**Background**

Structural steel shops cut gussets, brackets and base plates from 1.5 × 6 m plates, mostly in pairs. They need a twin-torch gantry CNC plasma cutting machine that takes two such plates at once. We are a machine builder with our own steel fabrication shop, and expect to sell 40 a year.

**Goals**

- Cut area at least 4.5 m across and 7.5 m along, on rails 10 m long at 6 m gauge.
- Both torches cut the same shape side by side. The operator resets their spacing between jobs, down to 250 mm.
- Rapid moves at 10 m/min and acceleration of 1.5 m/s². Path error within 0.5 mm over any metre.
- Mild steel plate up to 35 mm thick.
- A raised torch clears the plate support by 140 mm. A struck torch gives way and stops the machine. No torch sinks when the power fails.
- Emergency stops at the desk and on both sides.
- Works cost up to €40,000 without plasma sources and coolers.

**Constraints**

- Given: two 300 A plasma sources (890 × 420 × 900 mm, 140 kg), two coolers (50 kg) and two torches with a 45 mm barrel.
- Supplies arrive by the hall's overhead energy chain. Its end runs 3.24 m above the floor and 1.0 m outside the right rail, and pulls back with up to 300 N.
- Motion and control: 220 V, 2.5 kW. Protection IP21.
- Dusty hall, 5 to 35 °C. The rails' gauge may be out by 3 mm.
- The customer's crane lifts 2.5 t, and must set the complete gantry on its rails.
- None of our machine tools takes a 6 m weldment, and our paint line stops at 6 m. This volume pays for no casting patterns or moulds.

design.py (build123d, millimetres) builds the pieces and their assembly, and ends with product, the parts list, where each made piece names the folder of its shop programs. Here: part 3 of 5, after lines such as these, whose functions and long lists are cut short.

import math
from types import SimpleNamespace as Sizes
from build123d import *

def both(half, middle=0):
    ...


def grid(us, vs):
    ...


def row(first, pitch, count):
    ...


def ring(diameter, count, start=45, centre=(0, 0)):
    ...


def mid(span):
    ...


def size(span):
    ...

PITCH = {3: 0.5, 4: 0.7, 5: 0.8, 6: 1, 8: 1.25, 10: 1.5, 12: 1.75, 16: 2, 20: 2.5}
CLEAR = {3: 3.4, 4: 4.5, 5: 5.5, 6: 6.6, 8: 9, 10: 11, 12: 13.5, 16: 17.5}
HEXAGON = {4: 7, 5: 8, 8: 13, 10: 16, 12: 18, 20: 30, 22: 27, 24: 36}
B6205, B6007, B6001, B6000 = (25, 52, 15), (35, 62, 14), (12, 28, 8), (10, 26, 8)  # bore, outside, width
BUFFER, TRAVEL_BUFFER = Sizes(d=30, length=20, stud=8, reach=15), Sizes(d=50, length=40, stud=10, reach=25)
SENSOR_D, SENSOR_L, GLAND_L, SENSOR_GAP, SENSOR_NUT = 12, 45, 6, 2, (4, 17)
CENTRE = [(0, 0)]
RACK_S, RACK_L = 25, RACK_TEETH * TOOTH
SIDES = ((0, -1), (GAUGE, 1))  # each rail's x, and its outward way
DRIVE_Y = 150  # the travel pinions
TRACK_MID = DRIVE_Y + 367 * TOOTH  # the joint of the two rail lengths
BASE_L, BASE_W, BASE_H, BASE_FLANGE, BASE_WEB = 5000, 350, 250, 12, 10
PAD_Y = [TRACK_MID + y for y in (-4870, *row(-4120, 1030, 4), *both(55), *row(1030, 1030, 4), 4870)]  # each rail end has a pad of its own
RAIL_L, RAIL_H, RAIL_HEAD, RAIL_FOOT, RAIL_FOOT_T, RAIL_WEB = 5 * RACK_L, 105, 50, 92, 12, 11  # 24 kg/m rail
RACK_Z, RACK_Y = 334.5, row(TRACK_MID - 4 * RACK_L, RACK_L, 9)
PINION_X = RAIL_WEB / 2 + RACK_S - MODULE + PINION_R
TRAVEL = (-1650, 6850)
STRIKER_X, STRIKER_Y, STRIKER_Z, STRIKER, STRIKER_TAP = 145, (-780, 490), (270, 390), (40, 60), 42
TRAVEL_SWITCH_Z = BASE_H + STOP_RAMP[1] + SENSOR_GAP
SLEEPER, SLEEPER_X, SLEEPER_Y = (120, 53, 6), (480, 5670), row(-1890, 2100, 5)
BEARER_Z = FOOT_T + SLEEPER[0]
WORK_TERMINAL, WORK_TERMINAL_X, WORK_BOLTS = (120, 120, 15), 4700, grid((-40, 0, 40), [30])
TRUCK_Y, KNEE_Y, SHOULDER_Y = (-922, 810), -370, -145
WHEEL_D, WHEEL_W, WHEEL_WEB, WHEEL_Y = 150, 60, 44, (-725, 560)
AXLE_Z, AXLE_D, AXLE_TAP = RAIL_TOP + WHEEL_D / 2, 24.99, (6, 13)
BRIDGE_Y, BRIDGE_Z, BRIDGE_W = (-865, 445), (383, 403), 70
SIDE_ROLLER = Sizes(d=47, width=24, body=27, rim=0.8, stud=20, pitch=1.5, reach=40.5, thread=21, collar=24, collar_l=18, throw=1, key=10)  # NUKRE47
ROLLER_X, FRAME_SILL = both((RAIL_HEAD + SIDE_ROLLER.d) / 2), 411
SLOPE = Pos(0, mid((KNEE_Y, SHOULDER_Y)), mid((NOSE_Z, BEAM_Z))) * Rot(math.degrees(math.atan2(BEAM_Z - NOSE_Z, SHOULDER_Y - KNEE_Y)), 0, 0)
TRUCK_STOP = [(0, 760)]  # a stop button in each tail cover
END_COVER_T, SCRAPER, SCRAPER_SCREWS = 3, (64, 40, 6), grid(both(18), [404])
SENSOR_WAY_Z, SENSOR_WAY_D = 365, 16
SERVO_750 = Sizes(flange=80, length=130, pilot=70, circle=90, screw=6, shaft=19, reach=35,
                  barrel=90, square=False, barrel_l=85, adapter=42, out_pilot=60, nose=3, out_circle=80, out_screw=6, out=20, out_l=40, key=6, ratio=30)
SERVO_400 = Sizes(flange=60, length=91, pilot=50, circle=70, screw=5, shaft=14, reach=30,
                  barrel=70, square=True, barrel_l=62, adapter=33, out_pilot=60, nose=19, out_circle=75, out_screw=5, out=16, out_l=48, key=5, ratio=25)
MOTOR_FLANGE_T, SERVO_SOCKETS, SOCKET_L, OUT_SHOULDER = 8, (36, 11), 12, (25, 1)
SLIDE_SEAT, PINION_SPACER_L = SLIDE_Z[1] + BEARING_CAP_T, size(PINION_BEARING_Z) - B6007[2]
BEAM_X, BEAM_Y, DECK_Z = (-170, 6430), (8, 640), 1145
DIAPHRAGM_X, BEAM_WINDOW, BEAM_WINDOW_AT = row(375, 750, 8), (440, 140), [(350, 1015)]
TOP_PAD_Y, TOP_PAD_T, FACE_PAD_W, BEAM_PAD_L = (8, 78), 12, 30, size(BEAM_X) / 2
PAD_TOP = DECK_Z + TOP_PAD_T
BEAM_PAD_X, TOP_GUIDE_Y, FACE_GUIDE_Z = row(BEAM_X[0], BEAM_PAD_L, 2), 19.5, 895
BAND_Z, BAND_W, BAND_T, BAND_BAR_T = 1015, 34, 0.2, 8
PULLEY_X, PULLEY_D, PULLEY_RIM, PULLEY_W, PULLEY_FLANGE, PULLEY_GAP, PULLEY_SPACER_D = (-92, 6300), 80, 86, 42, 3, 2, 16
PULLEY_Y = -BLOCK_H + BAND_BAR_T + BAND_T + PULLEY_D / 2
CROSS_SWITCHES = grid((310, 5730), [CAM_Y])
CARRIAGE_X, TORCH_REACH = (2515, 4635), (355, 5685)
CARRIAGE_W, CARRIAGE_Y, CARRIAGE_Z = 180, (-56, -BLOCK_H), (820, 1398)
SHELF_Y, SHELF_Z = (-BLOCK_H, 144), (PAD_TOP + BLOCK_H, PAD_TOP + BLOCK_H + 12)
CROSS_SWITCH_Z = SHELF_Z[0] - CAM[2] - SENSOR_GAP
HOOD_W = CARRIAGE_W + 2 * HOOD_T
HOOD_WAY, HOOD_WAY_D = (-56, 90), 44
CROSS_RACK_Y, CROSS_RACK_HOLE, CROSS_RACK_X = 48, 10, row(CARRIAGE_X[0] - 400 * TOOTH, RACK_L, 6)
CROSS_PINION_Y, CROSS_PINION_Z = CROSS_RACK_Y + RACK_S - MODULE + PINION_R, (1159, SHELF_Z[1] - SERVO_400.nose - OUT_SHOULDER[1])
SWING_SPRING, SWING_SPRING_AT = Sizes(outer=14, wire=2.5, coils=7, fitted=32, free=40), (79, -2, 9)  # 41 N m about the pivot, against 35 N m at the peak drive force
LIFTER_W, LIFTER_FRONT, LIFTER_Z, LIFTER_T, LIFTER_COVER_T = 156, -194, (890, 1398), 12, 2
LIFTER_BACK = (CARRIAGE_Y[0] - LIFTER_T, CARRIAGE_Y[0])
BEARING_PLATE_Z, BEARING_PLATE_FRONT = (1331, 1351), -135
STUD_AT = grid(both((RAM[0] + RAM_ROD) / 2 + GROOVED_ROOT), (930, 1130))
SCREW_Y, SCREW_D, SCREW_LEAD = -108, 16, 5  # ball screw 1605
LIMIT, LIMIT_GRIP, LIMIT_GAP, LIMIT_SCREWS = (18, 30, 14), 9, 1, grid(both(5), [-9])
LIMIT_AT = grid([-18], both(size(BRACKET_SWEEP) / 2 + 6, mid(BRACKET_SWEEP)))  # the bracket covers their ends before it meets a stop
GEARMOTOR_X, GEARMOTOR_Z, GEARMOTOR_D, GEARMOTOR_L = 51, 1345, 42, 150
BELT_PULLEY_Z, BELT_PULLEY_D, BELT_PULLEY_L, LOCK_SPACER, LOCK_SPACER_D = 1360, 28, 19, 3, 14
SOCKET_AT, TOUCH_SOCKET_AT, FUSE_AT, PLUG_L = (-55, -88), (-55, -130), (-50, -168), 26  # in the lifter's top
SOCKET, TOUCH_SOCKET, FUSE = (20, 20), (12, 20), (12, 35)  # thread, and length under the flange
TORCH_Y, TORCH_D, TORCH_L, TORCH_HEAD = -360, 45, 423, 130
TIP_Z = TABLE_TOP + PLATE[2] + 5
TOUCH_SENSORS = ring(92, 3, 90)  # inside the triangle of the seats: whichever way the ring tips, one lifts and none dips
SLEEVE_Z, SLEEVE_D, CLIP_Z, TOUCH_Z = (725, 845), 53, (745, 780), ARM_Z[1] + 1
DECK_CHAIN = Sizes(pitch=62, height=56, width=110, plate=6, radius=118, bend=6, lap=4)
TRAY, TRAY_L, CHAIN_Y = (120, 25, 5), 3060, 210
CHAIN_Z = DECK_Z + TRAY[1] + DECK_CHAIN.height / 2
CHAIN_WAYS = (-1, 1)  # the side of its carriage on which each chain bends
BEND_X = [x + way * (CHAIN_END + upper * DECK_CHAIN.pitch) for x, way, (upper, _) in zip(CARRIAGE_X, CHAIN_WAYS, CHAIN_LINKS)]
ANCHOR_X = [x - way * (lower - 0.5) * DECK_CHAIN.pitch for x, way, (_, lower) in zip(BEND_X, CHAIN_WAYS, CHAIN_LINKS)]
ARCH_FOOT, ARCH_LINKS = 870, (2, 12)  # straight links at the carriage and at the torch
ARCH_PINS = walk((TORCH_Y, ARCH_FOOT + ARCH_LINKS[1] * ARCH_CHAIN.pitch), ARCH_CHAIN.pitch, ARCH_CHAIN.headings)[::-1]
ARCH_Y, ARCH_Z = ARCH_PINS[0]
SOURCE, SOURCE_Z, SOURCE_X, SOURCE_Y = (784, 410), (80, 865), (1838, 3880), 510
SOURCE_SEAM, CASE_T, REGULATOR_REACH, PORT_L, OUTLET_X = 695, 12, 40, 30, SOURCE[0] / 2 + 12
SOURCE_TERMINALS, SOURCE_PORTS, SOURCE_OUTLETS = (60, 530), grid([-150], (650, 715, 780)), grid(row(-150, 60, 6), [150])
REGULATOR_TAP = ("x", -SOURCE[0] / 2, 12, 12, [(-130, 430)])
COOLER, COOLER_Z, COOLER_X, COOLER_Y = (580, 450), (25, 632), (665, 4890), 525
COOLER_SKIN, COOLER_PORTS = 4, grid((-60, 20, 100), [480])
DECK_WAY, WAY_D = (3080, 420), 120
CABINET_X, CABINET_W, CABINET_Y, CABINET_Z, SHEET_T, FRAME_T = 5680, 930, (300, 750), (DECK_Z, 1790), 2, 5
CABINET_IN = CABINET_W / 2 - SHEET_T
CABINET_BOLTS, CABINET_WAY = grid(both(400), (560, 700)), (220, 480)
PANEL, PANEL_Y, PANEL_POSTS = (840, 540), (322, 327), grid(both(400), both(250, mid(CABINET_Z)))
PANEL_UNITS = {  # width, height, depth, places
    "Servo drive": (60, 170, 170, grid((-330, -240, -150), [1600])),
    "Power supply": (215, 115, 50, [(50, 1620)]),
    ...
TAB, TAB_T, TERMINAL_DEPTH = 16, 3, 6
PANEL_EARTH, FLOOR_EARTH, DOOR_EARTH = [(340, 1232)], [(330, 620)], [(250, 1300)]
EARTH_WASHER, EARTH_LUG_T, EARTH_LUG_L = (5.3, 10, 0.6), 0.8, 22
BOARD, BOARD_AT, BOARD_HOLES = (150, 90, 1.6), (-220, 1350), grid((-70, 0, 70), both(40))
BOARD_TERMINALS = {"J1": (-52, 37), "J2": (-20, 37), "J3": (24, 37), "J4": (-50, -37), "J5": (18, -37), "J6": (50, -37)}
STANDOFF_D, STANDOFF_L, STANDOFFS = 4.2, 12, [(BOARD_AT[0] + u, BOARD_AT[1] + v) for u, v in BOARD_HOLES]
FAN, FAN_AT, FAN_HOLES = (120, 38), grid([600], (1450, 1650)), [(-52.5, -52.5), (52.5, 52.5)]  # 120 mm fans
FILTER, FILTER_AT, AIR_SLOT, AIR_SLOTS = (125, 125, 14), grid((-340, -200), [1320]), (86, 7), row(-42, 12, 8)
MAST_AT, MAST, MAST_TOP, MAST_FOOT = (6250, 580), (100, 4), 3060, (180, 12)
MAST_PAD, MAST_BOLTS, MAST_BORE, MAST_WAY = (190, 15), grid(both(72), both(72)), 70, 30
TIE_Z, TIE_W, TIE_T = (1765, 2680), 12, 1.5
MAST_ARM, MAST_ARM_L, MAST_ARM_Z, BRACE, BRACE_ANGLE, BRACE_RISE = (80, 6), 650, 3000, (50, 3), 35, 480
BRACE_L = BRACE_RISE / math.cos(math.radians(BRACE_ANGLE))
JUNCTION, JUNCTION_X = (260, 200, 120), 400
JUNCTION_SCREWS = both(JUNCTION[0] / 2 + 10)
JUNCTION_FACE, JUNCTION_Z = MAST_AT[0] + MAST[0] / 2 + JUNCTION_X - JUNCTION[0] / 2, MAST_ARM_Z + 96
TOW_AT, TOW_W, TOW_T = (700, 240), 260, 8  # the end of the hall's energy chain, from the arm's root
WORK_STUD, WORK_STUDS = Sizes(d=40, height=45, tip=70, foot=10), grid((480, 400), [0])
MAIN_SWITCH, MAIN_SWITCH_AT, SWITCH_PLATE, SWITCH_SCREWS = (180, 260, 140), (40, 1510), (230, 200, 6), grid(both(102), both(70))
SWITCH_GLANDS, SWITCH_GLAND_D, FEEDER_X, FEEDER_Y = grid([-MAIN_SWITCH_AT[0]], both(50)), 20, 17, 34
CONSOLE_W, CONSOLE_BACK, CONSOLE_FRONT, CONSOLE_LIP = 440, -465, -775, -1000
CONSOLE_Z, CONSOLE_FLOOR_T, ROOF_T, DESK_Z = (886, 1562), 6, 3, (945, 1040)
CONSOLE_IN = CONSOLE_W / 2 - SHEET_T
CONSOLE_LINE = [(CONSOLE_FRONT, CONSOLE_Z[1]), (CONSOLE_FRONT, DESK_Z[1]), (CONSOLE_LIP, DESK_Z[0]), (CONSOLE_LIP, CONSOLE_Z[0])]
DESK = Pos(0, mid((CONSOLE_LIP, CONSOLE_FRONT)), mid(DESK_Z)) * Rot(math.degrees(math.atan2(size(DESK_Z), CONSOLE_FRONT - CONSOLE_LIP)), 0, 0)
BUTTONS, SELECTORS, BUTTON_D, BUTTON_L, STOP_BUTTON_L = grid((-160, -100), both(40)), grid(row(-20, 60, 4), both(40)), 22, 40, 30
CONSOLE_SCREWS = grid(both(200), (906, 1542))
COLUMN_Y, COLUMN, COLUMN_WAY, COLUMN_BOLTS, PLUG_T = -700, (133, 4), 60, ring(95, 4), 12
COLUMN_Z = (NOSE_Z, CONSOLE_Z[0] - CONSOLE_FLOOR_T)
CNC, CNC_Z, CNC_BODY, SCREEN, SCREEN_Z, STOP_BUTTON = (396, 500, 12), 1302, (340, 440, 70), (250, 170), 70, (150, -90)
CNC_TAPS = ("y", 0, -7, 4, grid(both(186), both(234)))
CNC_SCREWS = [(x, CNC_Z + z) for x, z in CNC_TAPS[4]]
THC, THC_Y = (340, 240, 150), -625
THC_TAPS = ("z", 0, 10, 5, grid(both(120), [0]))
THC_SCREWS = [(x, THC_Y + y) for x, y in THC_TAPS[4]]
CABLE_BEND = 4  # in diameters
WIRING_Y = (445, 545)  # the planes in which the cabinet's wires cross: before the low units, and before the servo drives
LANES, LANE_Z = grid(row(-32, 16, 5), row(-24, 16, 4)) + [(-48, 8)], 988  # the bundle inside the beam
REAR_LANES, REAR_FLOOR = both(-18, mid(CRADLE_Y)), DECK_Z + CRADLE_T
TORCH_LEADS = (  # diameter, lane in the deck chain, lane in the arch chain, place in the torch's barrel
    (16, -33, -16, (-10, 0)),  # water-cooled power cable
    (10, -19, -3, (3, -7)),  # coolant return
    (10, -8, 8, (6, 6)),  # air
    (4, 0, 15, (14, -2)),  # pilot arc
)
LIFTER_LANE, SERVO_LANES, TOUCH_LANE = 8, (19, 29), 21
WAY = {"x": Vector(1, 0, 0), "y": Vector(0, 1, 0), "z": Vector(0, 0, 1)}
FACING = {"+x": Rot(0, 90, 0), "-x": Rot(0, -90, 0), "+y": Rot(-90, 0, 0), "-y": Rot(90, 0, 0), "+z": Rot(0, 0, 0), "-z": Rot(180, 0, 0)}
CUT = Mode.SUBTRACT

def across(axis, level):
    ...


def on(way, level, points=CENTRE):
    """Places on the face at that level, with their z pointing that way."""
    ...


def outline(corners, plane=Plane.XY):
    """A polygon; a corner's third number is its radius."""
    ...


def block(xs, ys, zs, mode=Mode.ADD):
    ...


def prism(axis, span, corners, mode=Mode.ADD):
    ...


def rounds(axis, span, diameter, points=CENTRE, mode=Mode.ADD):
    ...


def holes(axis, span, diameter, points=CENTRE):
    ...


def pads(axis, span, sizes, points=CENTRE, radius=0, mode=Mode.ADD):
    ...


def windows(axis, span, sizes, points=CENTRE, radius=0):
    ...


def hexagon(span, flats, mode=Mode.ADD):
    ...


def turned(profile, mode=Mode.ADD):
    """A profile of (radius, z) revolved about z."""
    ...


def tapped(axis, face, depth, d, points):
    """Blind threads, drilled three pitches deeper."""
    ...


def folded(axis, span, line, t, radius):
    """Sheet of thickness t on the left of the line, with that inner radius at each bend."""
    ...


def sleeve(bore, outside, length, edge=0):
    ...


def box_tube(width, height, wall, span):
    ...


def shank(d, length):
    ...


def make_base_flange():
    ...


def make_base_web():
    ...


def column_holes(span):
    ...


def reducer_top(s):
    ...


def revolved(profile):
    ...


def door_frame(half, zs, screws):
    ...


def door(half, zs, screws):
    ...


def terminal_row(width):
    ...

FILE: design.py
def make_switch_plate():
    span = (-SWITCH_PLATE[2], 0)
    with BuildPart() as part:
        pads("y", span, SWITCH_PLATE, radius=8)
        holes("y", span, 6, SWITCH_SCREWS)
        holes("y", span, SWITCH_GLAND_D + 2, SWITCH_GLANDS)
    return part.part


def make_main_switch():
    """Its back is on y = 0. The feeders pass from top to bottom; the 220 V cable comes and goes by the glands that reach into the mast."""
    width, height, depth = MAIN_SWITCH
    with BuildPart() as part:
        pads("y", (0, depth - 20), MAIN_SWITCH, radius=8)
        pads("y", (depth - 20, depth), (width + 4, height + 4), radius=10)
        pads("y", (0, TAB_T), (26, 24), SWITCH_SCREWS, 4)
        holes("y", (0, TAB_T), CLEAR[6], SWITCH_SCREWS)
        rounds("y", (-SWITCH_PLATE[2] - MAST[1], 0), SWITCH_GLAND_D, SWITCH_GLANDS)
    return part.part


def make_main_switch_handle():
    with BuildPart() as part:
        rounds("z", (0, 14), 66)
        pads("z", (14, 42), (90, 18), [(12, 0)], 6)
        holes("y", both(9), 8, [(42, 28)])  # for a padlock
    return part.part


def make_tow_plate():
    """The end of the hall's energy chain is bolted round its window."""
    span, (x, z), half = (-TOW_T, 0), TOW_AT, TOW_W / 2
    with BuildPart() as part:
        prism("y", span, [(x - half, -25), (x - 20, -25, 10), (x + half, z - 50, 10), (x + half, z + 50, 10), (x - half, z + 50, 10)])
        windows("y", span, (170, 60), [TOW_AT], 15)
        holes("y", span, CLEAR[8], grid(both(105, x), both(25, z)))
    return part.part


def make_work_stud():
    """An insulator; its M12 stud joins one source's work lead to the hall's."""
    s = WORK_STUD
    with BuildPart() as part:
        turned(shank(s.foot, s.foot) + [(s.foot / 2, 0), (s.d / 2, 0), (s.d / 2, s.height, 4), (6, s.height), (6, s.tip), (0, s.tip)])
        hexagon((s.height + 8, s.height + 19), HEXAGON[12])
    return part.part


def make_mast_arm():
    with BuildPart() as part:
        add(box_tube(MAST_ARM[0], *MAST_ARM, (0, MAST_ARM_L)))
        holes("z", (0, MAST_ARM[0]), 6, [(JUNCTION_X + x, 0) for x in JUNCTION_SCREWS])
        holes("y", (-MAST_ARM[0], 0), WORK_STUD.foot, WORK_STUDS)
    return part.part


def make_mast_brace():
    side, lean = BRACE[0], math.tan(math.radians(BRACE_ANGLE))
    with BuildPart() as part:
        add(box_tube(side, *BRACE, (-side, BRACE_L + side)))
        prism("y", both(side), [(side / lean, side), (-side / lean, -side), (BRACE_L + side * lean, -side), (BRACE_L - side * lean, side)], Mode.INTERSECT)
    return part.part


def make_cable_tie():
    """Round the mast and the cables and hoses that come down it."""
    half, radius = MAST[0] / 2, 2 * MAST[1]
    corner = half - radius
    core = outline([(corner, -corner), (corner, corner), (23, 77), (-23, 77), (-corner, corner), (-63, -5), (-63, -29), (-corner, -corner), (-8, -57), (8, -57)])
    with BuildPart() as part:
        with BuildSketch():
            offset(core, radius + TIE_T)
            offset(core, radius, mode=CUT)
        extrude(amount=TIE_W)
        block((half, half + 9), both(7), (-1.5, TIE_W + 1.5))
    return part.part


def make_junction_box():
    length, width, height = JUNCTION
    with BuildPart() as part:
        pads("z", (0, height - 20), JUNCTION, radius=8)
        pads("z", (height - 20, height), (length + 4, width + 4), radius=10)
        pads("z", (0, TAB_T), (length + 40, 40), radius=4)
        holes("z", (0, TAB_T), CLEAR[6], grid(JUNCTION_SCREWS, [0]))
    return part.part


# ---- Console

def make_column():
    return sleeve(COLUMN[0] - 2 * COLUMN[1], COLUMN[0], size(COLUMN_Z))


def make_column_plug():
    with BuildPart() as part:
        rounds("z", (0, PLUG_T), COLUMN[0] - 2 * COLUMN[1] - 0.4)
        holes("z", (0, PLUG_T), COLUMN_WAY)
        holes("z", (0, PLUG_T), 8, COLUMN_BOLTS)
    return part.part


def make_console_floor():
    span = (COLUMN_Z[1], CONSOLE_Z[0])
    with BuildPart() as part:
        block(both(CONSOLE_W / 2), (CONSOLE_LIP, CONSOLE_BACK), span)
        column_holes(span)
    return part.part


def make_console_side():
    top, throat, lip, foot = CONSOLE_LINE
    with BuildPart() as part:
        prism("x", both(SHEET_T / 2), [top, (*throat, SHEET_T), (*lip, 2 * SHEET_T), foot, *grid([CONSOLE_BACK], CONSOLE_Z)])
    return part.part


def make_console_face():
    with BuildPart() as part:
        folded("x", both(CONSOLE_IN), CONSOLE_LINE, SHEET_T, SHEET_T)
        windows("y", both(SHEET_T, CONSOLE_FRONT), (CNC_BODY[0] + 4, CNC_BODY[1] + 4), [(0, CNC_Z)], 3)
        holes("y", both(SHEET_T, CONSOLE_FRONT), CLEAR[4], CNC_SCREWS)
        with Locations(*[DESK * Pos(x, y) for x, y in BUTTONS + SELECTORS]):
            Cylinder(BUTTON_D / 2 + 0.2, 4 * SHEET_T, mode=CUT)
    return part.part


def make_console_roof():
    with BuildPart() as part:
        pads("z", (0, ROOF_T), (CONSOLE_W + 12, CONSOLE_BACK - CONSOLE_FRONT + 36), [(0, mid((CONSOLE_FRONT, CONSOLE_BACK)))], 5)
        holes("z", (0, ROOF_T), CLEAR[5], THC_SCREWS)
        holes("z", (0, ROOF_T), 40, [(0, THC_Y)])
    return part.part


def make_console_frame():
    return door_frame(CONSOLE_IN, CONSOLE_Z, CONSOLE_SCREWS)


def make_console_door():
    with BuildPart() as part:
        door(CONSOLE_IN, CONSOLE_Z, CONSOLE_SCREWS)
        windows("y", (0, SHEET_T), (90, 6), grid(both(60), row(CONSOLE_Z[0] + 90, 14, 6)), 2.5)
    return part.part


def make_controller():
    t = CNC[2]
    with BuildPart() as part:
        pads("y", (-t, 0), CNC, radius=6)
        pads("y", (0, CNC_BODY[2]), CNC_BODY, radius=3)
        windows("y", (-t, 4 - t), SCREEN, [(0, SCREEN_Z)])
        pads("y", (-t - 2, -t), (24, 22), grid(row(-155, 32, 8), row(-200, 30, 5)) + grid(row(-112, 32, 8), [-38]))
        rounds("y", (-t - 14, -t), 28, grid([STOP_BUTTON[0]], (-155, -205)))
        holes("y", (-t, 20), BUTTON_D, [STOP_BUTTON])
        tapped(*CNC_TAPS)
    return part.part


def make_stop_button():
    return revolved([(0, -STOP_BUTTON_L), (BUTTON_D / 2, -STOP_BUTTON_L), (BUTTON_D / 2, 0), (15, 0), (15, 12), (10, 12), (10, 18), (20, 18), (20, 32, 8), (0, 32)])


def make_push_button():
    return revolved([(0, -BUTTON_L), (9, -BUTTON_L), (9, -14), (BUTTON_D / 2, -14), (BUTTON_D / 2, 0), (15, 0), (15, 8), (12, 8), (12, 13, 2), (0, 13)])


def make_selector():
    with BuildPart() as part:
        add(make_push_button())
        pads("z", (13, 26), (7, 22), radius=2)
    return part.part


def make_height_controller():
    width, depth, height = THC
    with BuildPart() as part:
        prism("x", both(width / 2), [(-depth / 2, 0), (depth / 2, 0), (depth / 2, height), (45 - depth / 2, height)])
        for z, y in ((38, -depth / 2), (108, 21 - depth / 2)):
            windows("y", (y, y + 20), (90, 30), [(-90, z)])
            rounds("y", (y - 4, y + 20), 22, grid(row(0, 42, 4), [z]))
        folded("y", both(10), [(90, height), (70, height + 28), (-70, height + 28), (-90, height)], 5, 10)  # handle
        tapped(*THC_TAPS)
    return part.part


# ---- Places

TRUCKS = [Pos(x, 0, 0) for x, _ in SIDES]
INWARD = [Rot(0, 0, 90 + 90 * out) for _, out in SIDES]  # their x points to the table
FLIPPED = [Pos(x, 0, 0) * Rot(0, 90 + 90 * out, 0) for x, out in SIDES]
PAD_PLACES = [truck * Pos(0, y, BASE_H) for truck in TRUCKS for y in PAD_Y]
PAD_ENDS = [pad * turn for pad in PAD_PLACES for turn in INWARD]
TRAVEL_RACKS = [Pos(x + out * RAIL_WEB / 2, y + RACK_L * (out > 0), RACK_Z) * Rot(0, 0, -90 * out) for x, out in SIDES for y in RACK_Y]
TRAVEL_STOPS = [Pos(x - out * STRIKER_X, y + end + way * (STRIKER[1] / 2 + TRAVEL_BUFFER.length), BASE_H) * turn
                for x, out in SIDES for y, end, way, turn in zip(STRIKER_Y, TRAVEL, (-1, 1), INWARD)]
STRIKERS = [Pos(x - out * STRIKER_X, y, 0) for x, out in SIDES for y in STRIKER_Y]

WORK_PLACE = Pos(WORK_TERMINAL_X, SLEEPER_Y[-1] + WORK_TERMINAL[1] / 2, BEARER_Z)
AXLES = [truck * Pos(0, y, AXLE_Z) for truck in TRUCKS for y in WHEEL_Y]
SIDE_ROLLERS = [Pos(x, y, BRIDGE_Z[0]) for y in BRIDGE_Y for x in ROLLER_X]
TRUCK_ENDS = [truck * Pos(0, y, 0) * turn for truck in TRUCKS for y, turn in zip(TRUCK_Y, INWARD)]  # their -y points outward
DRIVES = [Pos(x + out * PINION_X, DRIVE_Y, 0) * turn for (x, out), turn in zip(SIDES, INWARD)]
TRAVEL_REDUCERS = [drive * Pos(0, 0, SLIDE_SEAT) for drive in DRIVES]
TRAVEL_MOTORS = [place * Pos(0, 0, reducer_top(SERVO_750)) for place in TRAVEL_REDUCERS]
GUIDES = [Pos(BEAM_X[0], TOP_GUIDE_Y, PAD_TOP), *on("-y", 0, [(BEAM_X[0], FACE_GUIDE_Z)])]
STRIP_PLACE = Pos(BEAM_X[0], TOP_PAD_Y[0], DECK_Z)
CROSS_RACKS = [Pos(x, CROSS_RACK_Y, PAD_TOP + RACK_S / 2) for x in CROSS_RACK_X]
CROSS_STOPS = [(x + way * (HOOD_W / 2 + BUFFER.length), way, facing) for x, way, facing in zip(TORCH_REACH, (-1, 1), ("+x", "-x"))]
HOUSINGS = [Pos(x, 0, BAND_Z) * Rot(0, turn, 0) for x, turn in zip(PULLEY_X, (0, 180))]
PULLEYS = [Pos(x, PULLEY_Y, BAND_Z - PULLEY_W / 2) for x in PULLEY_X]
CARRIAGES = [Pos(x, 0, 0) for x in CARRIAGE_X]
BAND_CLAMPS = [Pos(x, CARRIAGE_Y[1], BAND_Z) * Rot(0, turn, 0) for x, turn in zip(CARRIAGE_X, (180, 0))]
SWING = Pos(CARRIAGE_X[0], CROSS_PINION_Y, SHELF_Z[1])
CROSS_REDUCER = SWING * Rot(0, 0, -90)
CROSS_MOTOR = CROSS_REDUCER * Pos(0, 0, reducer_top(SERVO_400))
SWING_SEATING = SWING * Pos(SWING_SPRING_AT) * FACING["+y"]
STUDS = [carriage * place for carriage in CARRIAGES for place in on("-y", LIFTER_BACK[0], STUD_AT)]
LIMITS = [carriage * place * turn for carriage in CARRIAGES for place, turn in zip(on("-y", LIFTER_BACK[0], LIMIT_AT), INWARD)]
SCREWS = [Pos(x, SCREW_Y, 0) for x in CARRIAGE_X]
LIFT_MOTORS = [screw * Pos(GEARMOTOR_X, 0, GEARMOTOR_Z) for screw in SCREWS]
BELT_PULLEYS = [screw * Pos(x, 0, BELT_PULLEY_Z) for screw in SCREWS for x in (0, GEARMOTOR_X)]
SCREW_BEARING_Z = (LIFTER_Z[0] + LIFTER_T - B6000[2], BEARING_PLATE_Z[1] - 2 * B6000[2], BEARING_PLATE_Z[1] - B6000[2])
TORCHES = [Pos(x, TORCH_Y, 0) for x in CARRIAGE_X]
TIPS = [torch * Pos(0, 0, TIP_Z) for torch in TORCHES]
CHAINS = [Pos(x, CHAIN_Y, CHAIN_Z) * turn for x, turn in zip(BEND_X, INWARD)]
SOURCES = [Pos(x, SOURCE_Y, DECK_Z) * turn for x, turn in zip(SOURCE_X, INWARD)]
REGULATORS = [source * Pos(REGULATOR_TAP[1] - REGULATOR_REACH, *REGULATOR_TAP[4][0]) for source in SOURCES]
COOLERS = [Pos(x, COOLER_Y, DECK_Z) * turn for x, turn in zip(COOLER_X, INWARD[::-1])]
CABINET, CONSOLE, MAST_BASE = Pos(CABINET_X, 0, 0), TRUCKS[1], Pos(*MAST_AT, DECK_Z + MAST_PAD[1])
FANS = [CABINET * place for place in on("-x", CABINET_IN, FAN_AT)]
ARM = Pos(MAST_AT[0] + MAST[0] / 2, MAST_AT[1], MAST_ARM_Z)
SWITCH_PLACE = Pos(MAST_AT[0] + MAIN_SWITCH_AT[0], MAST_AT[1] + MAST[0] / 2 + SWITCH_PLATE[2], MAIN_SWITCH_AT[1])
DOOR_FILTERS = [CABINET * place for place in on("+y", CABINET_Y[1] + SHEET_T, FILTER_AT)]
CNC_PLACE = CONSOLE * Pos(0, CONSOLE_FRONT, CNC_Z)
BOARD_PLACE = CABINET * Pos(BOARD_AT[0], PANEL_Y[0] + STANDOFF_L, BOARD_AT[1]) * FACING["+y"]
EARTHS = [CABINET * place * Pos(0, 0, EARTH_WASHER[2])
          for place in on("+y", PANEL_Y[1], PANEL_EARTH) + on("+z", DECK_Z + SHEET_T, FLOOR_EARTH) + on("-y", CABINET_Y[1], DOOR_EARTH)]
BOXES = {}  # the bounds of each piece's copies


def within(frames, places):
    return [frame * place for frame in frames for place in places]


def lying(origin, along, up):
    return Plane(origin, x_dir=along, z_dir=up).location


def both_sides(half, points=CENTRE):
    return on("-x", -half, points) + on("+x", half, points)


def outside(reach, points):
    """On each truck, facing away from the table."""
    return [truck * place for truck, way, (_, out) in zip(TRUCKS, ("-x", "+x"), SIDES) for place in on(way, out * reach, points)]


def heights(levels):
    return [Pos(0, 0, z) for z in levels]


def on_panel(name):
    return [CABINET * Pos(x, PANEL_Y[1], z) for x, z in PANEL_UNITS[name][3]]


def copies(name, piece, frames, places=(Pos(0, 0, 0),)):
    places = within(frames, places)
    hull = Solid.from_bounding_box(piece.bounding_box(optimal=False))
    BOXES[name] = [(place * hull).bounding_box(optimal=False) for place in places]
    return [place * piece for place in places]


# ---- Words for the product

def every(*names):
    return [f"{name}-{k + 1}" for name in names for k in range(len(BOXES[name]))]


def share(k, of, *names):
    """The copies that belong to the k-th of so many like units."""
    return [copy for name in names for count in [len(BOXES[name]) // of] for copy in every(name)[k * count:(k + 1) * count]]


def touching(kind, name, *others):
    """A join for each copy of the first piece and each copy of the others that it meets."""
    def meet(a, b):
        laps = sorted(min(p, q) - max(r, s) for p, q, r, s in zip(a.max, b.max, a.min, b.min))
        return laps[0] > -0.01 and laps[1] > 0.5
    return [[first, second, kind] for other in others for first, a in zip(every(name), BOXES[name])
            for second, b in zip(every(other), BOXES[other]) if (name != other or first < second) and meet(a, b)]


def direction(way):
    return list(WAY[way[1]] * (1 if way[0] == "+" else -1))


def put(names, way="+z", travel=60):
    return {"put": names, "from": direction(way) if isinstance(way, str) else list(way), "travel": travel}


def in_turn(names, way="+z", travel=60):
    return [put([name], way, travel) for name in names]


def from_both(names, axis, travel=40):
    """The first half comes from the minus side, the second from the plus side."""
    half = len(names) // 2
    return [put(names[:half], "-" + axis, travel), put(names[half:], "+" + axis, travel)]


def built(name, steps, way, travel):
    return [{"group": name, "steps": steps}, put(["@" + name], way, travel)]


def made(material, finish, *names, **more):
    return {name: {"folder": name.lower().replace(" ", "_"), "material": material, "finish": finish, **more} for name in names}


def unit(label, material, parts):
    return {name: {"bought": label, "material": material, "finish": finish, "grams": grams, **({"threads": more[0]} if more else {})}
            for name, (finish, grams, *more) in parts.items()}


def thread(male, d, pitch, start, end):
    return [{"male": male, "d": d, "pitch": pitch, "from": [0, 0, start], "to": [0, 0, end]}]


def threads(*patterns, pitch=None):
    return [{"male": False, "d": d, "pitch": pitch or PITCH[d], "from": list(across(axis, face).from_local_coords(p)),
             "to": list(across(axis, face + depth).from_local_coords(p))} for axis, face, depth, d, points in patterns for p in points]


def at(place, *offset):
    return list((place * Pos(*offset)).position if offset else place.position)


def joint(name, kind, parent, place, axis, **more):
    return {"name": name, "type": kind, "on": parent, "moves": name, "at": at(place), "axis": direction(axis), **more}


def rolling(name, drive, wheel, track, radius):
    return {"follows": name, "drive": drive, "between": [wheel, track], "friction": True, "ratio": math.degrees(1 / radius)}


# ---- Order of assembly

HANDS = ("left", "right")


def track_steps():
    flanges = every("Base flange")
    return [
        *in_turn(flanges[::2] + every("Base web") + flanges[1::2]), *from_both(every("Base stiffener"), "x", 200),
        put(every("Rail pad", "Travel stop")),
        put(every("Table foot")), put(every("Table sleeper")), put(every("Table post"), "-y"),
        put(share(0, 2, "Table bearer")), put(share(1, 2, "Table bearer")), put(every("Slat clip", "Work terminal")), put(every("Slat"), travel=100),
        put(every("Terminal washer")), put(every("Terminal bolt")),
        put(every("Rail")[::2], travel=120), put(every("Rail")[1::2], travel=120),
        put(every("Side bolt")[::2], "+x"), put(every("Side bolt")[1::2], "-x"),
        put(every("Rail clamp"), travel=20), put(every("Clamp screw", "Pressure screw"), travel=40),
        *[put(share(k, 2, "Travel rack")[odd::2], way, 30) for k, way in enumerate(("-x", "+x")) for odd in (0, 1)],
        *from_both(every("Travel rack screw")[::-1], "x", 25),
        put(every("Travel buffer")[::2], "+y", 30), put(every("Travel buffer")[1::2], "-y", 30),
    ]


def servo_steps(axis, own):
    return [put(own(f"{axis} reducer", f"{axis} reducer output", f"{axis} reducer input"), travel=80), put(own(f"{axis} reducer screw"), "-z", 160),
            put(own(f"{axis} motor", f"{axis} rotor")), put(own(f"{axis} motor screw"), travel=140)]


def truck_steps(k):
    def own(*names):
        return share(k, 2, *names)

    hand, (out, inward) = HANDS[k], ("-x", "+x")[::1 - 2 * k]
    bosses = own("Axle boss")
    steps = [
        put(own("Inner side")), put(bosses[1 - k::2], out, 20), put(own("Striker"), inward),
        put(own("Nose frame", "Truck rib") + every("Roller bridge") * (k == 0), out), put([f"{hand.title()} skin-1"]),
        *built(f"{hand} outer side", [put(own("Outer side")), put(bosses[k::2], inward, 20), put(own("Cover post"), out)], out, 120),
        put(own("Saddle")), put(own("Saddle dowel")), put(own("Travel switch"), "-z"), put(own("Travel switch nut"), "-z"),
        {"put": own("Switch grommet"), "path": [[15 * SIDES[k][1], 0, 0], [0, 0, -60]]},
    ]
    if k == 0:
        steps += [*[put(share(n, 4, "Side roller inner", "Side roller outer"), "-z") for n in range(4)],
                  *[{"put": share(n, 2, name), "path": [[0, 0, 25], way]} for n, way in enumerate(([0, -100, 0], [-220, 0, 0])) for name in ("Roller washer", "Roller nut")],
                  *[put(every(name), Plane(SLOPE).z_dir, 20) for name in ("Name plate", "Name plate screw")]]
    else:
        steps += [*built("column", [put(["Column-1"]), *from_both(every("Column plug"), "z")], "+z", 60), put(share(0, 2, "Column bolt"), "-z", 25)]
    for n in (2 * k, 2 * k + 1):
        bearings = [put(share(2 * n + i, 8, "Wheel bearing inner", "Wheel bearing outer"), way) for i, way in enumerate(("-x", "+x"))]
        steps += [*built(f"wheel {n + 1}", [put(share(n, 4, "Wheel")), bearings[0], put(share(n, 4, "Wheel spacer"), "+x"), bearings[1]], "-z", 200),
                  put(share(n, 4, "Axle"), out, 260), *from_both(share(n, 4, "Axle cap"), "x"), *from_both(share(n, 4, "Axle screw"), "x")]
    lower, upper = [put(share(2 * k + n, 4, "Pinion bearing inner", "Pinion bearing outer"), travel=80) for n in (0, 1)]
    drive = [put(own("Drive slide")), put(own("Slide bush")[:2], out, 25), put(own("Slide bush")[2:], inward, 25),
             lower, put(own("Pinion spacer", "Bearing spacer")), upper, put(own("Travel pinion"), "-z", 80),
             {"put": own("Pinion circlip"), "in_place": "opened"}, put(own("Bearing cap")),
             *servo_steps("Travel", own), put(own("Guide shaft"), inward, 170), put(own("Mesh spring"), out, 80), put(own("Spring washer"), out)]
    steps += [*built(f"{hand} drive", drive, "-z", 400), put(own("Guide shaft screw"), inward),
              *[step for n in (2 * k, 2 * k + 1) for step in built(f"adjuster {n + 1}", [put(share(n, 4, "Spring adjuster")), put(share(n, 4, "Adjuster nut"), inward)], out, 40)]]
    return built(f"{hand} truck", steps, "+z", 150)


def beam_steps():
    weldment = [put(["Beam floor-1"]), put(every("Left beam foot", "Right beam foot")), put(["Beam front-1"], "-y"), put(every("Diaphragm", "End frame"), "+y"),
                put(every("Lifting block")), put(["Beam rear-1"], "+y"), put(["Deck-1"]), put(every("Cable cradle")),
                *in_turn(every("Left top pad", "Right top pad", "Cross stop", "Chain tray", "Mast pad", "Lifting lug")), *in_turn(every("Face pad", "Jack lug"), "-y")]
    guides = [*[step for n, way in enumerate(("+z", "-y")) for step in (
                  *in_turn(share(n, 2, "Guide", "Short guide"), way, 30), put(share(n, 2, "Guide screw"), way, 35), put(share(n, 2, "Guide strip"), way, 10))],
              put(["End strip-1"], "-y"), put(every("End strip screw"), "-y"),
              put(every("Cross rack")[::2]), put(every("Cross rack")[1::2]), put(every("Cross rack screw")),
              *[put(share(k, 2, "Guide block")[n::2], "+x", BEAM_X[1] - CARRIAGE_X[k] + 100) for k in (0, 1) for n in (0, 1)]]
    steps = [*built("beam", weldment + guides, "+z", 100), put(every("Saddle bolt"), "-z", 45), put(["Deck grommet-1", "Mast grommet-1"]),
             *from_both(every("Cross buffer")[::-1], "x"), put(every("Cross switch")), put(every("Cross switch nut"))]
    for k, hand in enumerate(HANDS):
        bearings = [put(share(2 * k + i, 4, "Pulley bearing inner", "Pulley bearing outer"), way, 20) for i, way in enumerate(("-z", "+z"))]
        pulley = [put(share(k, 2, "Band pulley")), bearings[0], put(share(k, 2, "Pulley sleeve"), "+z"), bearings[1]]
        housing = [put(share(k, 2, "Pulley housing")), *built(f"{hand} pulley", pulley, "+y", 80),
                   put(share(k, 2, "Pulley spacer"), "+y"), put(share(k, 2, "Pulley pin"), travel=120)]
        steps += built(f"{hand} pulley housing", housing, "-y", 80)
    return steps + [put(every("Housing screw"), "-y", 80), put(every("Jack screw"), "-x", 40), {"put": ["Band-1"], "in_place": "threaded"}]


def lifter_steps(k):
    def own(*names):
        return share(k, 2, *names)

    def bearing(n):
        return put(share(3 * k + n, 6, "Screw bearing inner", "Screw bearing outer"), travel=25)

    screw = [put(own("Ball screw", "Ball nut")), put(own("Nut bracket"), travel=350), put(own("Ball nut screw"), "-z", 25),
             *built(f"{HANDS[k]} bearing plate", [put(own("Bearing plate")), bearing(1), bearing(2), put(own("Retaining washer")), put(own("Retaining screw"))], "+z", 60),
             put(own("Lock spacer")), put(own("Lock nut")), put(own("Lift motor", "Lift motor shaft"), "-z"), put(own("Lift motor screw")),
             put(own("Belt pulley")), put(own("Belt pulley screw"), "-y", 15), {"put": own("Lift belt"), "in_place": "wound"},
             *built(f"{HANDS[k]} lifter bottom", [put(own("Lifter bottom")), bearing(0)], "-z", 30)]
    return [put(own("Lifter back")), put(own("Roller stud", "Lift stop", "Limit switch"), "-y"), put(own("Stud screw"), "+y"), put(own("Limit switch screw"), "-y"),
            *built(f"{HANDS[k]} screw drive", screw, "-y", 160), put(own("Lifter top"), "-y", 140), put(own("Lifter socket", "Touch socket", "Lifter fuse")),
            put(own("Lifter plate screw"), "+y"), *[put(share(4 * k + n, 8, "Grooved roller inner", "Grooved roller"), "-y") for n in range(4)],
            put(own("Grooved roller screw"), "-y"), put(own("Slide bar"), "-z", 310), put(own("Nut bracket screw"), "-y")]


def carriage_steps(k):
    def own(*names):
        return share(k, 2, *names)

    hand = HANDS[k]
    plate = [put(own("Carriage plate")), put(own("Band bar"), "+y"), put(own("Band bar screw"), "-y")]
    shelf = [put(own("Carriage shelf")), put(own("Switch cam"), "-z"), put(own("Switch cam screw"))]
    steps = [*built(f"{hand} shelf", shelf, "+z", 60), put(own("Top block screw")), *built(f"{hand} carriage plate", plate, "-y", 60),
             put(own("Face block screw", "Shelf screw"), "-y"), put(own("Band jaw"), travel=80), put(own("Jaw screw"), "-y")]
    hood = [put(own("Hood top")), put(own("Hood back"), "-z"), *from_both(own("Hood side"), "x"), put(own("Arch post")), put(own("Hood grommet"))]
    if k == 0:
        abutment = [put(["Spring abutment-1"]), put(["Swing stud-1"], "+y"), put(["Swing nut-1"], "-y"), put(["Swing spring-1"], "-y")]
        drive = [put(["Swing plate-1"]), *servo_steps("Cross", every), *in_turn(every("Cross pinion", "Cross pinion washer", "Cross pinion screw"), "-z")]
        steps += [*built("cross drive", drive, "+z", 80),
                  put(every("Swing pin")), *built("swing spring", abutment, "+y", 40), put(every("Abutment screw"))]
    else:
        hood += [put(["Carriage buffer-1"], "-x"), put(["Buffer nut-1"], "+x", 20)]
    holder = [put(own("Holder arm")), put(own("Pointed seat")), put(own("Clamp ring")), put(own("Clamp ring screw"), "-y"), put(own("Holder spring", "Touch switch")),
              put(own("Holder washer", "Touch switch nut")), put(own("Holder spring screw"), travel=80), put(own("Holder nut"), "-z"), put(own("Holder foot"))]
    return steps + [
        *built(f"{hand} lifter", lifter_steps(k), "-y", 60), put(own("Lifter screw"), "-y", 140),
        put(own("Lifter cover"), "-y", 150), *from_both(own("Lifter cover screw"), "x", 20),
        *built(f"{hand} hood", hood, "+z", 220), *from_both(own("Hood screw"), "x", 20),
        *built(f"{hand} holder", holder, "-z", 40), put(own("Holder screw"), "-z", 100),
        *built(f"{hand} torch", in_turn(own("Torch body", "Electrode", "Swirl ring", "Nozzle", "Retaining cap", "Shield"), "-z", 80), "+z", 300),
        put(own("Arch chain root", "Arch chain"), travel=130), put(own("Arch chain screw"), "-y", 40), {"put": own("Hose clip"), "in_place": "opened"},
        put(every(f"{hand.title()} chain lower run", f"{hand.title()} chain upper run"), "+y", 150),
        put(own("Chain anchor screw", "Chain end screw"), travel=20)]


def deck_steps():
    earth = [share(n, 3, "Earth lock washer", "Earth lug", "Earth screw") for n in range(3)]
    door_steps = [put(["Cabinet door-1"]), put(earth[2][2:], "+y"), *in_turn(earth[2][:2] + ["Earth nut-1"], "-y"),
                  put(share(1, 2, "Air filter"), "+y"), put(every("Filter screw"), "+y"), put(every("Filter nut"), "-y")]
    cabinet = [put(["Cabinet shell-1"]), put(every("Panel post"), "+y"), *from_both(every("Cabinet end", "Cabinet fan end"), "x"), put(["Cabinet frame-1"], "+y"),
               *built("mounting panel", [put(["Mounting panel-1"]), put(every("Standoff"), "-y"), put(every(*PANEL_UNITS, "Relay board"), "+y"),
                                         put(every("Unit screw", "Board screw"), "+y", 20), *in_turn(earth[0], "+y")], "+y", 450),
               put(every("Panel screw"), "+y"), put(every("Fan"), "-x"), put(share(0, 2, "Air filter"), "+x"), put(every("Fan screw"), "+x")]
    mast = [put(["Mast foot-1"]), put(["Mast-1"]), put(["Mast arm-1"], "+x"), put(["Mast brace-1"], "-y", 100), put(["Tow plate-1"], "-y"), put(["Switch plate-1"], "+y"),
            put(["Junction box-1"]), put(every("Junction screw")), put(every("Work stud"), "-y"),
            put(every("Main switch", "Main switch handle"), "+y"), put(every("Main switch screw"), "+y", 150)]
    up = (DESK * Pos(0, 0, 1)).position - DESK.position
    console = [put(["Console floor-1"]), put(["Console face-1"]), *from_both(every("Console side"), "x"), put(["Console frame-1"], "+y"), put(["Console roof-1"]),
               put(every("Push button", "Selector"), up), put(every("Button nut"), -up, 40), put(["Height controller-1"]), put(every("Height controller screw"), "-z")]
    return [
        *[put(share(k, 2, *parts)) for parts in (("Source case", "Source chassis", "Source grille"), ("Cooler chassis", "Cooler panels")) for k in (0, 1)],
        put(every("Unit bolt"), "-z"), *from_both(every("Air regulator"), "x", 20),
        *built("cabinet", cabinet, "+z", 60), put(every("Cabinet bolt") + ["Deck grommet-2"]), *[{"put": [copy], "path": [[0, 0, 120], [0, 300, 0]]} for copy in earth[1]],
        {"group": "cabinet door", "steps": door_steps}, {"put": ["@cabinet door"], "path": [[0, 12, 0], [0, 0, 90], [0, 60, 0]]}, put(every("Cabinet door screw"), "+y"),
        *built("mast", mast, "+z", 60), put(every("Mast bolt")), {"put": every("Cable tie"), "in_place": "tied"},
        *built("console", console, "+z", 60), put(share(1, 2, "Column bolt")), put(every("Controller", "Screen", "Stop button"), "-y", 90),
        put(every("Controller screw"), "+y"), put(["Console door-1"], "+y"), put(every("Console door screw"), "+y"),
        *[step for k, hand in enumerate(HANDS) for step in built(f"{hand} tail cover", [
            put(share(k, 2, "Tail cover")), put(share(k, 2, "Truck stop button"), "+y"), put(share(k, 2, "Stop button nut"), "-y")], "+y", 60)],
        put(every("Nose cover"), "-y"), put(every("Scraper")[::2], "-y"), put(every("Scraper")[1::2], "+y"),
        *[put(share(n, 4, "End cover screw", "Scraper screw"), ("-y", "+y")[n % 2]) for n in range(4)],
        *from_both(every("Drive cover"), "x", 100), *from_both(every("Drive cover screw"), "x"),
        *from_both(every("Hand cover"), "x"), *from_both(every("Hand cover screw"), "x"),
        *from_both(every("Beam cover"), "x"), *from_both(every("Beam cover screw"), "x"), put(every("Work plate"), "+y", 2000),
    ]


# ---- Cables and hoses

def cable(d, *stretches, finish="black rubber"):
    """Each stretch is a body and the corners that it carries; the corners are rounded."""
    corners = [(body, Vector(point)) for body, points in stretches for point in points]
    legs = [b - a for (_, a), (_, b) in zip(corners, corners[1:])]
    through = [(*corners[0], legs[0])]
    for n, ((body, point), before, after) in enumerate(zip(corners[1:], legs, legs[1:])):
        room = min(before.length * (0.49 if n else 0.9), after.length * (0.49 if n < len(legs) - 2 else 0.9))
        back = min(CABLE_BEND * d * max(math.tan(math.radians(before.get_angle(after)) / 2), 0.5), room)
        through += [(body, point - before.normalized() * back, before), (body, point + after.normalized() * back, after)]
    through.append((*corners[-1], legs[-1]))
    return {"d": d, "finish": finish, "through": [[body, list(point), list(way.normalized())] for body, point, way in through]}


def spots(place, *points):
    return [at(place, *point) for point in points]


def terminal(name, n, side=-1, k=0, out=WIRING_Y[0]):
    """From the n-th terminal of a unit's lower or upper row to the wiring plane in front of the panel."""
    width, height, depth, places = PANEL_UNITS[name]
    x, z = places[k][0] + terminal_row(width)[n], places[k][1] + side * (height / 2 - 8)
    return spots(CABINET, (x, PANEL_Y[1] + depth - TERMINAL_DEPTH, z), (x, out, z))


def board_terminal(name):
    x, y = BOARD_TERMINALS[name]
    edge = math.copysign(BOARD[1] / 2 + 25, y)
    return spots(BOARD_PLACE, (x, y, 5), (x, edge, 5), (x, edge, WIRING_Y[0] - PANEL_Y[0] - STANDOFF_L))


def cabinet_wiring():
    def strip(n, out=WIRING_Y[0]):
        return terminal("Terminal strip", n, 1, out=out)

    def safety(n, side=-1):
        return terminal("Safety relay", n, side)

    far = WIRING_Y[1]
    pairs = [(8, terminal("Breaker", 1, 1), terminal("Mains filter", 5)), (8, terminal("Mains filter", 0), strip(17)),
             (6, strip(4), terminal("Power supply", 13)), (6, terminal("Power supply", 8), strip(2)),
             (5, strip(0), board_terminal("J1")), (5, safety(0, 1), board_terminal("J2")), (5, strip(3), board_terminal("J3")),
             (5, board_terminal("J5"), safety(0)), (5, board_terminal("J6"), safety(1)), (6, safety(2), strip(5)),  # arc starts
             (5, strip(1), safety(3)), (7, strip(6), safety(4)),  # 24 V; stop loops, reset and the stop signal
             (5, board_terminal("J4"), terminal("Contactor", 0)), (5, safety(5), terminal("Contactor", 0, k=1)),  # coils
             *[(5, safety(4 + k, 1), terminal("Contactor", 0, 1, k)) for k in (0, 1)],  # mirror contacts
             (8, strip(13), terminal("Contactor", 1)), (8, terminal("Contactor", 1, 1), terminal("Contactor", 1, k=1)),  # 220 V for the servo drives
             (6, strip(14), terminal("Contactor", 3)), (6, terminal("Contactor", 3, 1), terminal("Contactor", 3, 1, 1)),
             (6, terminal("Contactor", 3, k=1), strip(11))]  # 24 V for the lifts
    for k in range(3):
        pairs += [(7, terminal("Contactor", 1, 1, 1, far), terminal("Servo drive", 0, 1, k, far)), (7, strip(7 + k, far), terminal("Servo drive", 3, 1, k, far))]
    for k, (y, z) in enumerate(FAN_AT):
        pairs += [(5, strip(18 + k), spots(CABINET * Pos(CABINET_IN - FAN[1] / 2, 0, z), (0, y - FAN[0] / 2, 0), (0, WIRING_Y[0], 0)))]
    earths = [start + spots(lug, (EARTH_LUG_L + 20, 0, WIRING_Y[0] - PANEL_Y[1]), (EARTH_LUG_L + 20, 0, 3), (EARTH_LUG_L, 0, 3))
              for start, lug in zip((terminal("Terminal strip", 19), terminal("Terminal strip", 18), strip(16)), EARTHS)]
    return [cable(d, ("gantry", a + b[::-1])) for d, a, b in pairs] + [cable(4, ("gantry", way), finish="green plastic") for way in earths]


def outlets(k):
    """A power source's outlets from front to rear: control, the four torch leads, work lead."""
    return [SOURCES[k] * Pos(OUTLET_X, *outlet) for outlet in SOURCE_OUTLETS[::1 - 2 * k]]


def deck_chain(k, lane):
    """Through an energy chain, from its anchor to the carriage."""
    way, radius, y = CHAIN_WAYS[k], DECK_CHAIN.radius, CHAIN_Y + lane
    bend = [(BEND_X[k] + way * x, y, CHAIN_Z + z) for x, z in ring(2 * radius, 2 * DECK_CHAIN.bend, -90, (0, radius))[:DECK_CHAIN.bend + 1]]
    return [("gantry", [(ANCHOR_X[k], y, CHAIN_Z)]), (f"{HANDS[k]} carriage", bend)]


def over_hood(k, lane, x, y, *onward):
    """From the end of an energy chain to a point above the hood, and on from there."""
    top = CHAIN_Z + 2 * DECK_CHAIN.radius
    turn = [(x, CHAIN_Y + lane, top)] if k else [(60 + lane, CHAIN_Y + lane, top), (60 + lane, y, top + 16 + lane / 2)]
    return (f"{HANDS[k]} carriage", spots(CARRIAGES[k], *turn, (x, y, top + 16 + lane / 2), *onward))


def beam_wiring():
    """From the cabinet down into the beam, each cable in its own lane."""
    def lane(n, start=None):
        u, v = LANES[n]
        x, y, z = CABINET_X + CABINET_WAY[0] + u, CABINET_WAY[1] + v, LANE_Z - u
        start = start or terminal("Terminal strip", n, out=y)
        return [*start, (x, y, DECK_Z + 50), (x, y, z)], y, z

    def to_truck(k, n, start, x, y, *inside):
        first, lane_y, z = lane(n, start)
        hand = -SIDES[k][1]
        return ("gantry", first + [(DIAPHRAGM_X[0] - 150, lane_y, z)] * (k == 0) + [(SIDES[k][0] + hand * u, v, w) for u, v, w in ((x, y, z), (x, y, inside[0][2]), *inside)])

    def to_deck(n, start, *on_to, top=CHAIN_Z):
        (first, lane_y, z), (u, v) = lane(n, start), LANES[n]
        return ("gantry", first + [(DECK_WAY[0] + 200, lane_y, z)] + spots(Pos(DECK_WAY[0] + u, 0, 0), (0, DECK_WAY[1] + v, z), *[(0, y, top) for y in (DECK_WAY[1] + v, *on_to)]))

    def drive(k, n):
        first, second = terminal("Servo drive", n, -1, k, WIRING_Y[1])
        return [first, second, (*second[:2], DECK_Z + 110)]

    plug = [(*SOCKET_AT, LIFTER_Z[1] + PLUG_L + rise) for rise in (45, 0)]
    low, high = [at(SWITCH_PLACE, x, -SWITCH_PLATE[2] - MAST[1], z) for x, z in SWITCH_GLANDS]
    first, _, z = lane(19, terminal("Breaker", 1, out=WIRING_Y[1]))
    cables = [cable(12, ("gantry", [*first, (*MAST_AT, z), (*MAST_AT, low[2]), low])),
              cable(12, ("gantry", [high, (*MAST_AT, high[2]), (*MAST_AT, JUNCTION_Z), (JUNCTION_FACE, MAST_AT[1], JUNCTION_Z)]))]
    for n, (d, drop) in enumerate(zip((9, 7), SERVO_SOCKETS)):  # power, encoder
        z, y = CROSS_MOTOR.position.Z + SERVO_400.length - drop, CROSS_PINION_Y - SERVO_400.flange / 2 - SOCKET_L
        way = (HOOD_WAY[0] - 8 + 16 * n, HOOD_WAY[1] - 8)
        inside = (*way, z - 6 * n), (way[0], 10, z - 6 * n), (0, 10, z), (0, y, z)
        cables.append(cable(d, to_deck(n, drive(2, 3 * n), CHAIN_Y + SERVO_LANES[n]), *deck_chain(0, SERVO_LANES[n]), over_hood(0, SERVO_LANES[n], *way, *inside)))
        z, x = TRAVEL_MOTORS[0].position.Z + SERVO_750.length - drop, SERVO_750.flange / 2 + SOCKET_L - PINION_X
        cables += [cable(d, to_truck(k, 2 + 2 * k + n, drive(k, 3 * n), 58 - 16 * n, 215, (58 - 16 * n, DRIVE_Y, z), (x, DRIVE_Y, z))) for k in (0, 1)]
    for k, (x, y) in enumerate(CROSS_SWITCHES):
        cables.append(cable(9, to_deck(6 + 4 * k, None, CHAIN_Y + LIFTER_LANE), *deck_chain(k, LIFTER_LANE), over_hood(k, LIFTER_LANE, SOCKET_AT[0], HOOD_WAY[1] + 30, *plug)))
        button = (0, TRUCK_Y[1] + END_COVER_T - STOP_BUTTON_L, TRUCK_STOP[0][1])
        cables.append(cable(6, to_truck(k, 18 + 2 * k, terminal("Terminal strip", 4 + k, out=CABINET_WAY[1] + 8), 5, 235, (5, 400, button[2]), button)))
        cables.append(cable(8, to_deck(7 + 4 * k, None, top=CHAIN_Z + 70), ("gantry", spots(outlets(k)[0], (80, 0, 0), (0, 0, 0)))))  # arc start and arc voltage
        for n, (striker, way_down) in enumerate(zip(STRIKER_Y, ([(55, -100, 760), (70, KNEE_Y + 40, 585), (70, STRIKER_Y[0], 585)], [(70, STRIKER_Y[1], 760)]))):
            cables.append(cable(4, to_truck(k, 16 - 8 * n + k, None, 35 - 10 * n, 190 + 55 * n, *way_down, (70, striker, SENSOR_WAY_Z),
                                            (STRIKER_X, striker, SENSOR_WAY_Z), (STRIKER_X, striker, TRAVEL_SWITCH_Z + SENSOR_L + GLAND_L))))
        first, lane_y, z = lane(12 + k)
        cables.append(cable(4, ("gantry", first + [(x, lane_y, z)] * (k == 0) + [(x, y, z), (x, y, CROSS_SWITCH_Z - SENSOR_L - GLAND_L)])))
    back, roof = CONSOLE_FRONT + CNC_BODY[2], CONSOLE_Z[1] + ROOF_T
    for n, (x, end) in enumerate(((-8, (back, 1150)), (8, (THC_Y, roof)))):  # controller, height controller
        route = (12 + x, -100, 760), (x, KNEE_Y + 40, 575), (x, COLUMN_Y, 575), (x, COLUMN_Y, 950), (x, THC_Y, 1150), (x, *end)
        cables.append(cable(12, to_truck(1, 14 + n, None, 12 + x, 205, *route), finish="grey plastic"))
    return cables


def console_wiring():
    back, under = CONSOLE_FRONT + CNC_BODY[2], CNC_Z - CNC_BODY[1] / 2
    link = spots(CONSOLE, (-9, back, 1450), (-9, THC_Y, 1450), (-9, THC_Y, CONSOLE_Z[1] + ROOF_T))
    return [cable(8, ("gantry", link))] + [
        cable(4, ("gantry", spots(CONSOLE * DESK, (x, y, -BUTTON_L), (x, y, -BUTTON_L - 20)) + spots(CONSOLE, (x, back - 40 - y / 4, 940), (x, back - 40 - y / 4, under))))
        for x, y in BUTTONS + SELECTORS]

def plasma_wiring(k):
    """Supply, work lead and air come down the mast and along the deck's rear edge."""
    source, lane, (x, y), hand = SOURCES[k], REAR_LANES[k], MAST_AT, 1 - 2 * k

    def from_mast(u, v, high, down_to):
        return [(JUNCTION_FACE, y + v, JUNCTION_Z + high), (x + u, y + v, JUNCTION_Z + high), (x + u, y + v, down_to)]

    def branch(end, z):
        return [(end[0], lane, z), (*end[:2], z), end]

    supply = branch(at(source, -SOURCE[0] / 2 - 45, SOURCE_TERMINALS[0], SOURCE_TERMINALS[1] - 45), REAR_FLOOR + 17)
    work = spots(outlets(k)[-1], (110, 0, 0), (0, 0, 0))
    air = spots(REGULATORS[k], (-75, 0, 0), (-24, 0, 0))
    outlet, inlet = [at(SWITCH_PLACE, FEEDER_X * hand - MAIN_SWITCH_AT[0], FEEDER_Y, z) for z in both(MAIN_SWITCH[1] / 2)]
    stud = spots(ARM * Pos(WORK_STUDS[k][0], -MAST_ARM[0] / 2 - WORK_STUD.tip, 0), (0, 0, 0), (0, 25 * k - 100, 0))
    touch, switch_top = hand * TOUCH_LANE, TOUCH_Z + SENSOR_L + GLAND_L
    top, arch = CHAIN_Z + 2 * DECK_CHAIN.radius, [(ARCH_Y + 9, ARCH_Z + 23), *ARCH_PINS[2:]]
    cables = [
        cable(34, ("gantry", [*from_mast(FEEDER_X * hand, 68, -22 * hand, TIE_Z[0] - 70), inlet])),
        cable(34, ("gantry", [outlet, (*outlet[:2], outlet[2] - 55), (outlet[0], lane, REAR_FLOOR + 17), *supply])),
        cable(20, ("gantry", [*stud, (x - 61, *stud[1][1:]), *[(x - 61, y + 10 * hand - 17, z) for z in (TIE_Z[1] + 100, REAR_FLOOR + 54)],
                              (x - 61, lane, REAR_FLOOR + 44), (work[0][0], lane, REAR_FLOOR + 44), *work])),
        cable(14, ("gantry", [*from_mast(8 * hand, -58, -22 * hand, 1330), (x - 85, y - 68, 1250), (x - 85, lane, REAR_FLOOR + 61),
                              (air[0][0], lane, REAR_FLOOR + 61), (air[0][0], lane, air[0][2]), *air]), finish="#4f7fb5 plastic"),
        cable(4, (f"{HANDS[k]} carriage", spots(CARRIAGES[k], (*TOUCH_SOCKET_AT, LIFTER_Z[1] + PLUG_L), (*TOUCH_SOCKET_AT, top + 50),
                                                (TOUCH_SOCKET_AT[0], HOOD_WAY[1] + 8, top + 50), (touch, 70, top + 95))),
              (f"{HANDS[k]} torch", [(CARRIAGE_X[k] + touch, *pin) for pin in arch] + spots(
                  TORCHES[k], (touch, 0, ARCH_FOOT + 53), (touch, 40, ARCH_FOOT + 25), (*TOUCH_SENSORS[0], SLEEVE_Z[0]), (*TOUCH_SENSORS[0], switch_top)))),
        *[cable(4, (f"{HANDS[k]} torch", spots(TORCHES[k], (u, v, switch_top), *[(*point, SLEEVE_Z[0] - 5) for point in ((u, v), (u, -v), TOUCH_SENSORS[0])],
                                               (*TOUCH_SENSORS[0], switch_top)))) for u, v in TOUCH_SENSORS[1:]],
    ]
    for (d, across_deck, across_arch, (u, v)), outlet in zip(TORCH_LEADS, map(at, outlets(k)[-2:0:-1])):
        turn, side = ANCHOR_X[k] + hand * (115 - across_deck), hand * across_arch
        cables.append(cable(d, ("gantry", [outlet, (turn, outlet[1], CHAIN_Z + 40), (turn, CHAIN_Y + across_deck, CHAIN_Z)]), *deck_chain(k, across_deck),
                            (f"{HANDS[k]} carriage", spots(CARRIAGES[k], (90 * hand + side, CHAIN_Y + across_deck, top), (30 * hand + side, 80, top + 105))),
                            (f"{HANDS[k]} torch", [(CARRIAGE_X[k] + side, *pin) for pin in arch] + spots(
                                TORCHES[k], (side, 0, ARCH_FOOT + 130), (hand * u, v, ARCH_FOOT - 10), (hand * u, v, TIP_Z + TORCH_HEAD)))))
    for n, (port, other) in enumerate(zip(SOURCE_PORTS, COOLER_PORTS[::-1])):  # coolant out and back, and the cooler's supply
        near, far = -SOURCE[0] / 2 - PORT_L, -COOLER[0] / 2 - PORT_L
        hanging = spots(source, (near, *port), (near - 105 - 15 * n, *port), (near - 105 - 15 * n, port[0], 60))
        cables.append(cable((14, 14, 9)[n], ("gantry", hanging + spots(COOLERS[k], (far - 50, other[0], 60), (far - 50, *other), (far, *other)))))
    return cables


def lifter_wiring(k):
    (x, y), (low, high), wall, motor = SOCKET_AT, LIMIT_AT, LIFTER_BACK[0] - 8, GEARMOTOR_Z - GEARMOTOR_L
    pins, fuse, under = LIFTER_Z[1] - SOCKET[1], LIFTER_Z[1] - FUSE[1], BEARING_PLATE_Z[0] - 15

    def from_socket(u, to_x):
        return [(x + u, y, pins), (x + u, y, pins - 15), (to_x, wall, pins - 40)]

    def to_motor(from_x, u, drop):
        return [(from_x, wall, motor - drop), (GEARMOTOR_X + u, wall, motor - drop), (GEARMOTOR_X + u, SCREW_Y, motor - drop), (GEARMOTOR_X + u, SCREW_Y, motor)]

    wires = [(2, "red", [(x, y - 4, pins), (x, y - 4, fuse - 15), (FUSE_AT[0], FUSE_AT[1] + 3, fuse - 15), (FUSE_AT[0], FUSE_AT[1] + 3, fuse)]),
             (2, "red", [(*FUSE_AT, fuse), (*FUSE_AT, under), (x + 8, wall, under - 40), *to_motor(x + 8, -8, 14)]),
             (2, "black", from_socket(2, x + 2) + to_motor(x + 2, -2, 20)),
             (3, "blue", from_socket(-2, x - 3) + to_motor(x - 3, 5, 26)),  # brake
             (3, "grey", from_socket(6, x + 10) + [(x + 10, wall, under), (high[0], wall, under), (high[0], wall, high[1] + LIMIT[1] / 2)]),
             (3, "grey", from_socket(-6, x - 14) + [(x - 14, wall, low[1]), (low[0] - LIMIT[0] / 2, wall, low[1])])]
    return [cable(d, (f"{HANDS[k]} carriage", spots(CARRIAGES[k], *points)), finish=f"{colour} plastic") for d, colour, points in wires]


def wiring():
    return cabinet_wiring() + beam_wiring() + console_wiring() + [each for k in (0, 1) for each in plasma_wiring(k) + lifter_wiring(k)]


def pose(travel=0, cross=0, lift=0):
    """The main axes, and the idlers that roll with them."""
    return {"travel": travel, "cross": cross, "left lift": lift, "right lift": lift, "left band pulley": math.degrees(2 * cross / PULLEY_D),
            **{f"{idler} {n + 1}": math.degrees(2 * travel / d) for idler, d in (("wheel", WHEEL_D), ("side roller", SIDE_ROLLER.d)) for n in range(4)}}


if __name__ == "__main__":
    assembly = Compound(children=[
        *copies("Base flange", make_base_flange(), TRUCKS, [Pos(0, y, z) for y in (TRACK_MID - BASE_L, TRACK_MID) for z in (0, BASE_H - BASE_FLANGE)]),  # Base flange
        *copies("Base web", make_base_web(), TRUCKS, [Pos(0, y, BASE_FLANGE) for y in (TRACK_MID - BASE_L, TRACK_MID)]),  # Base web
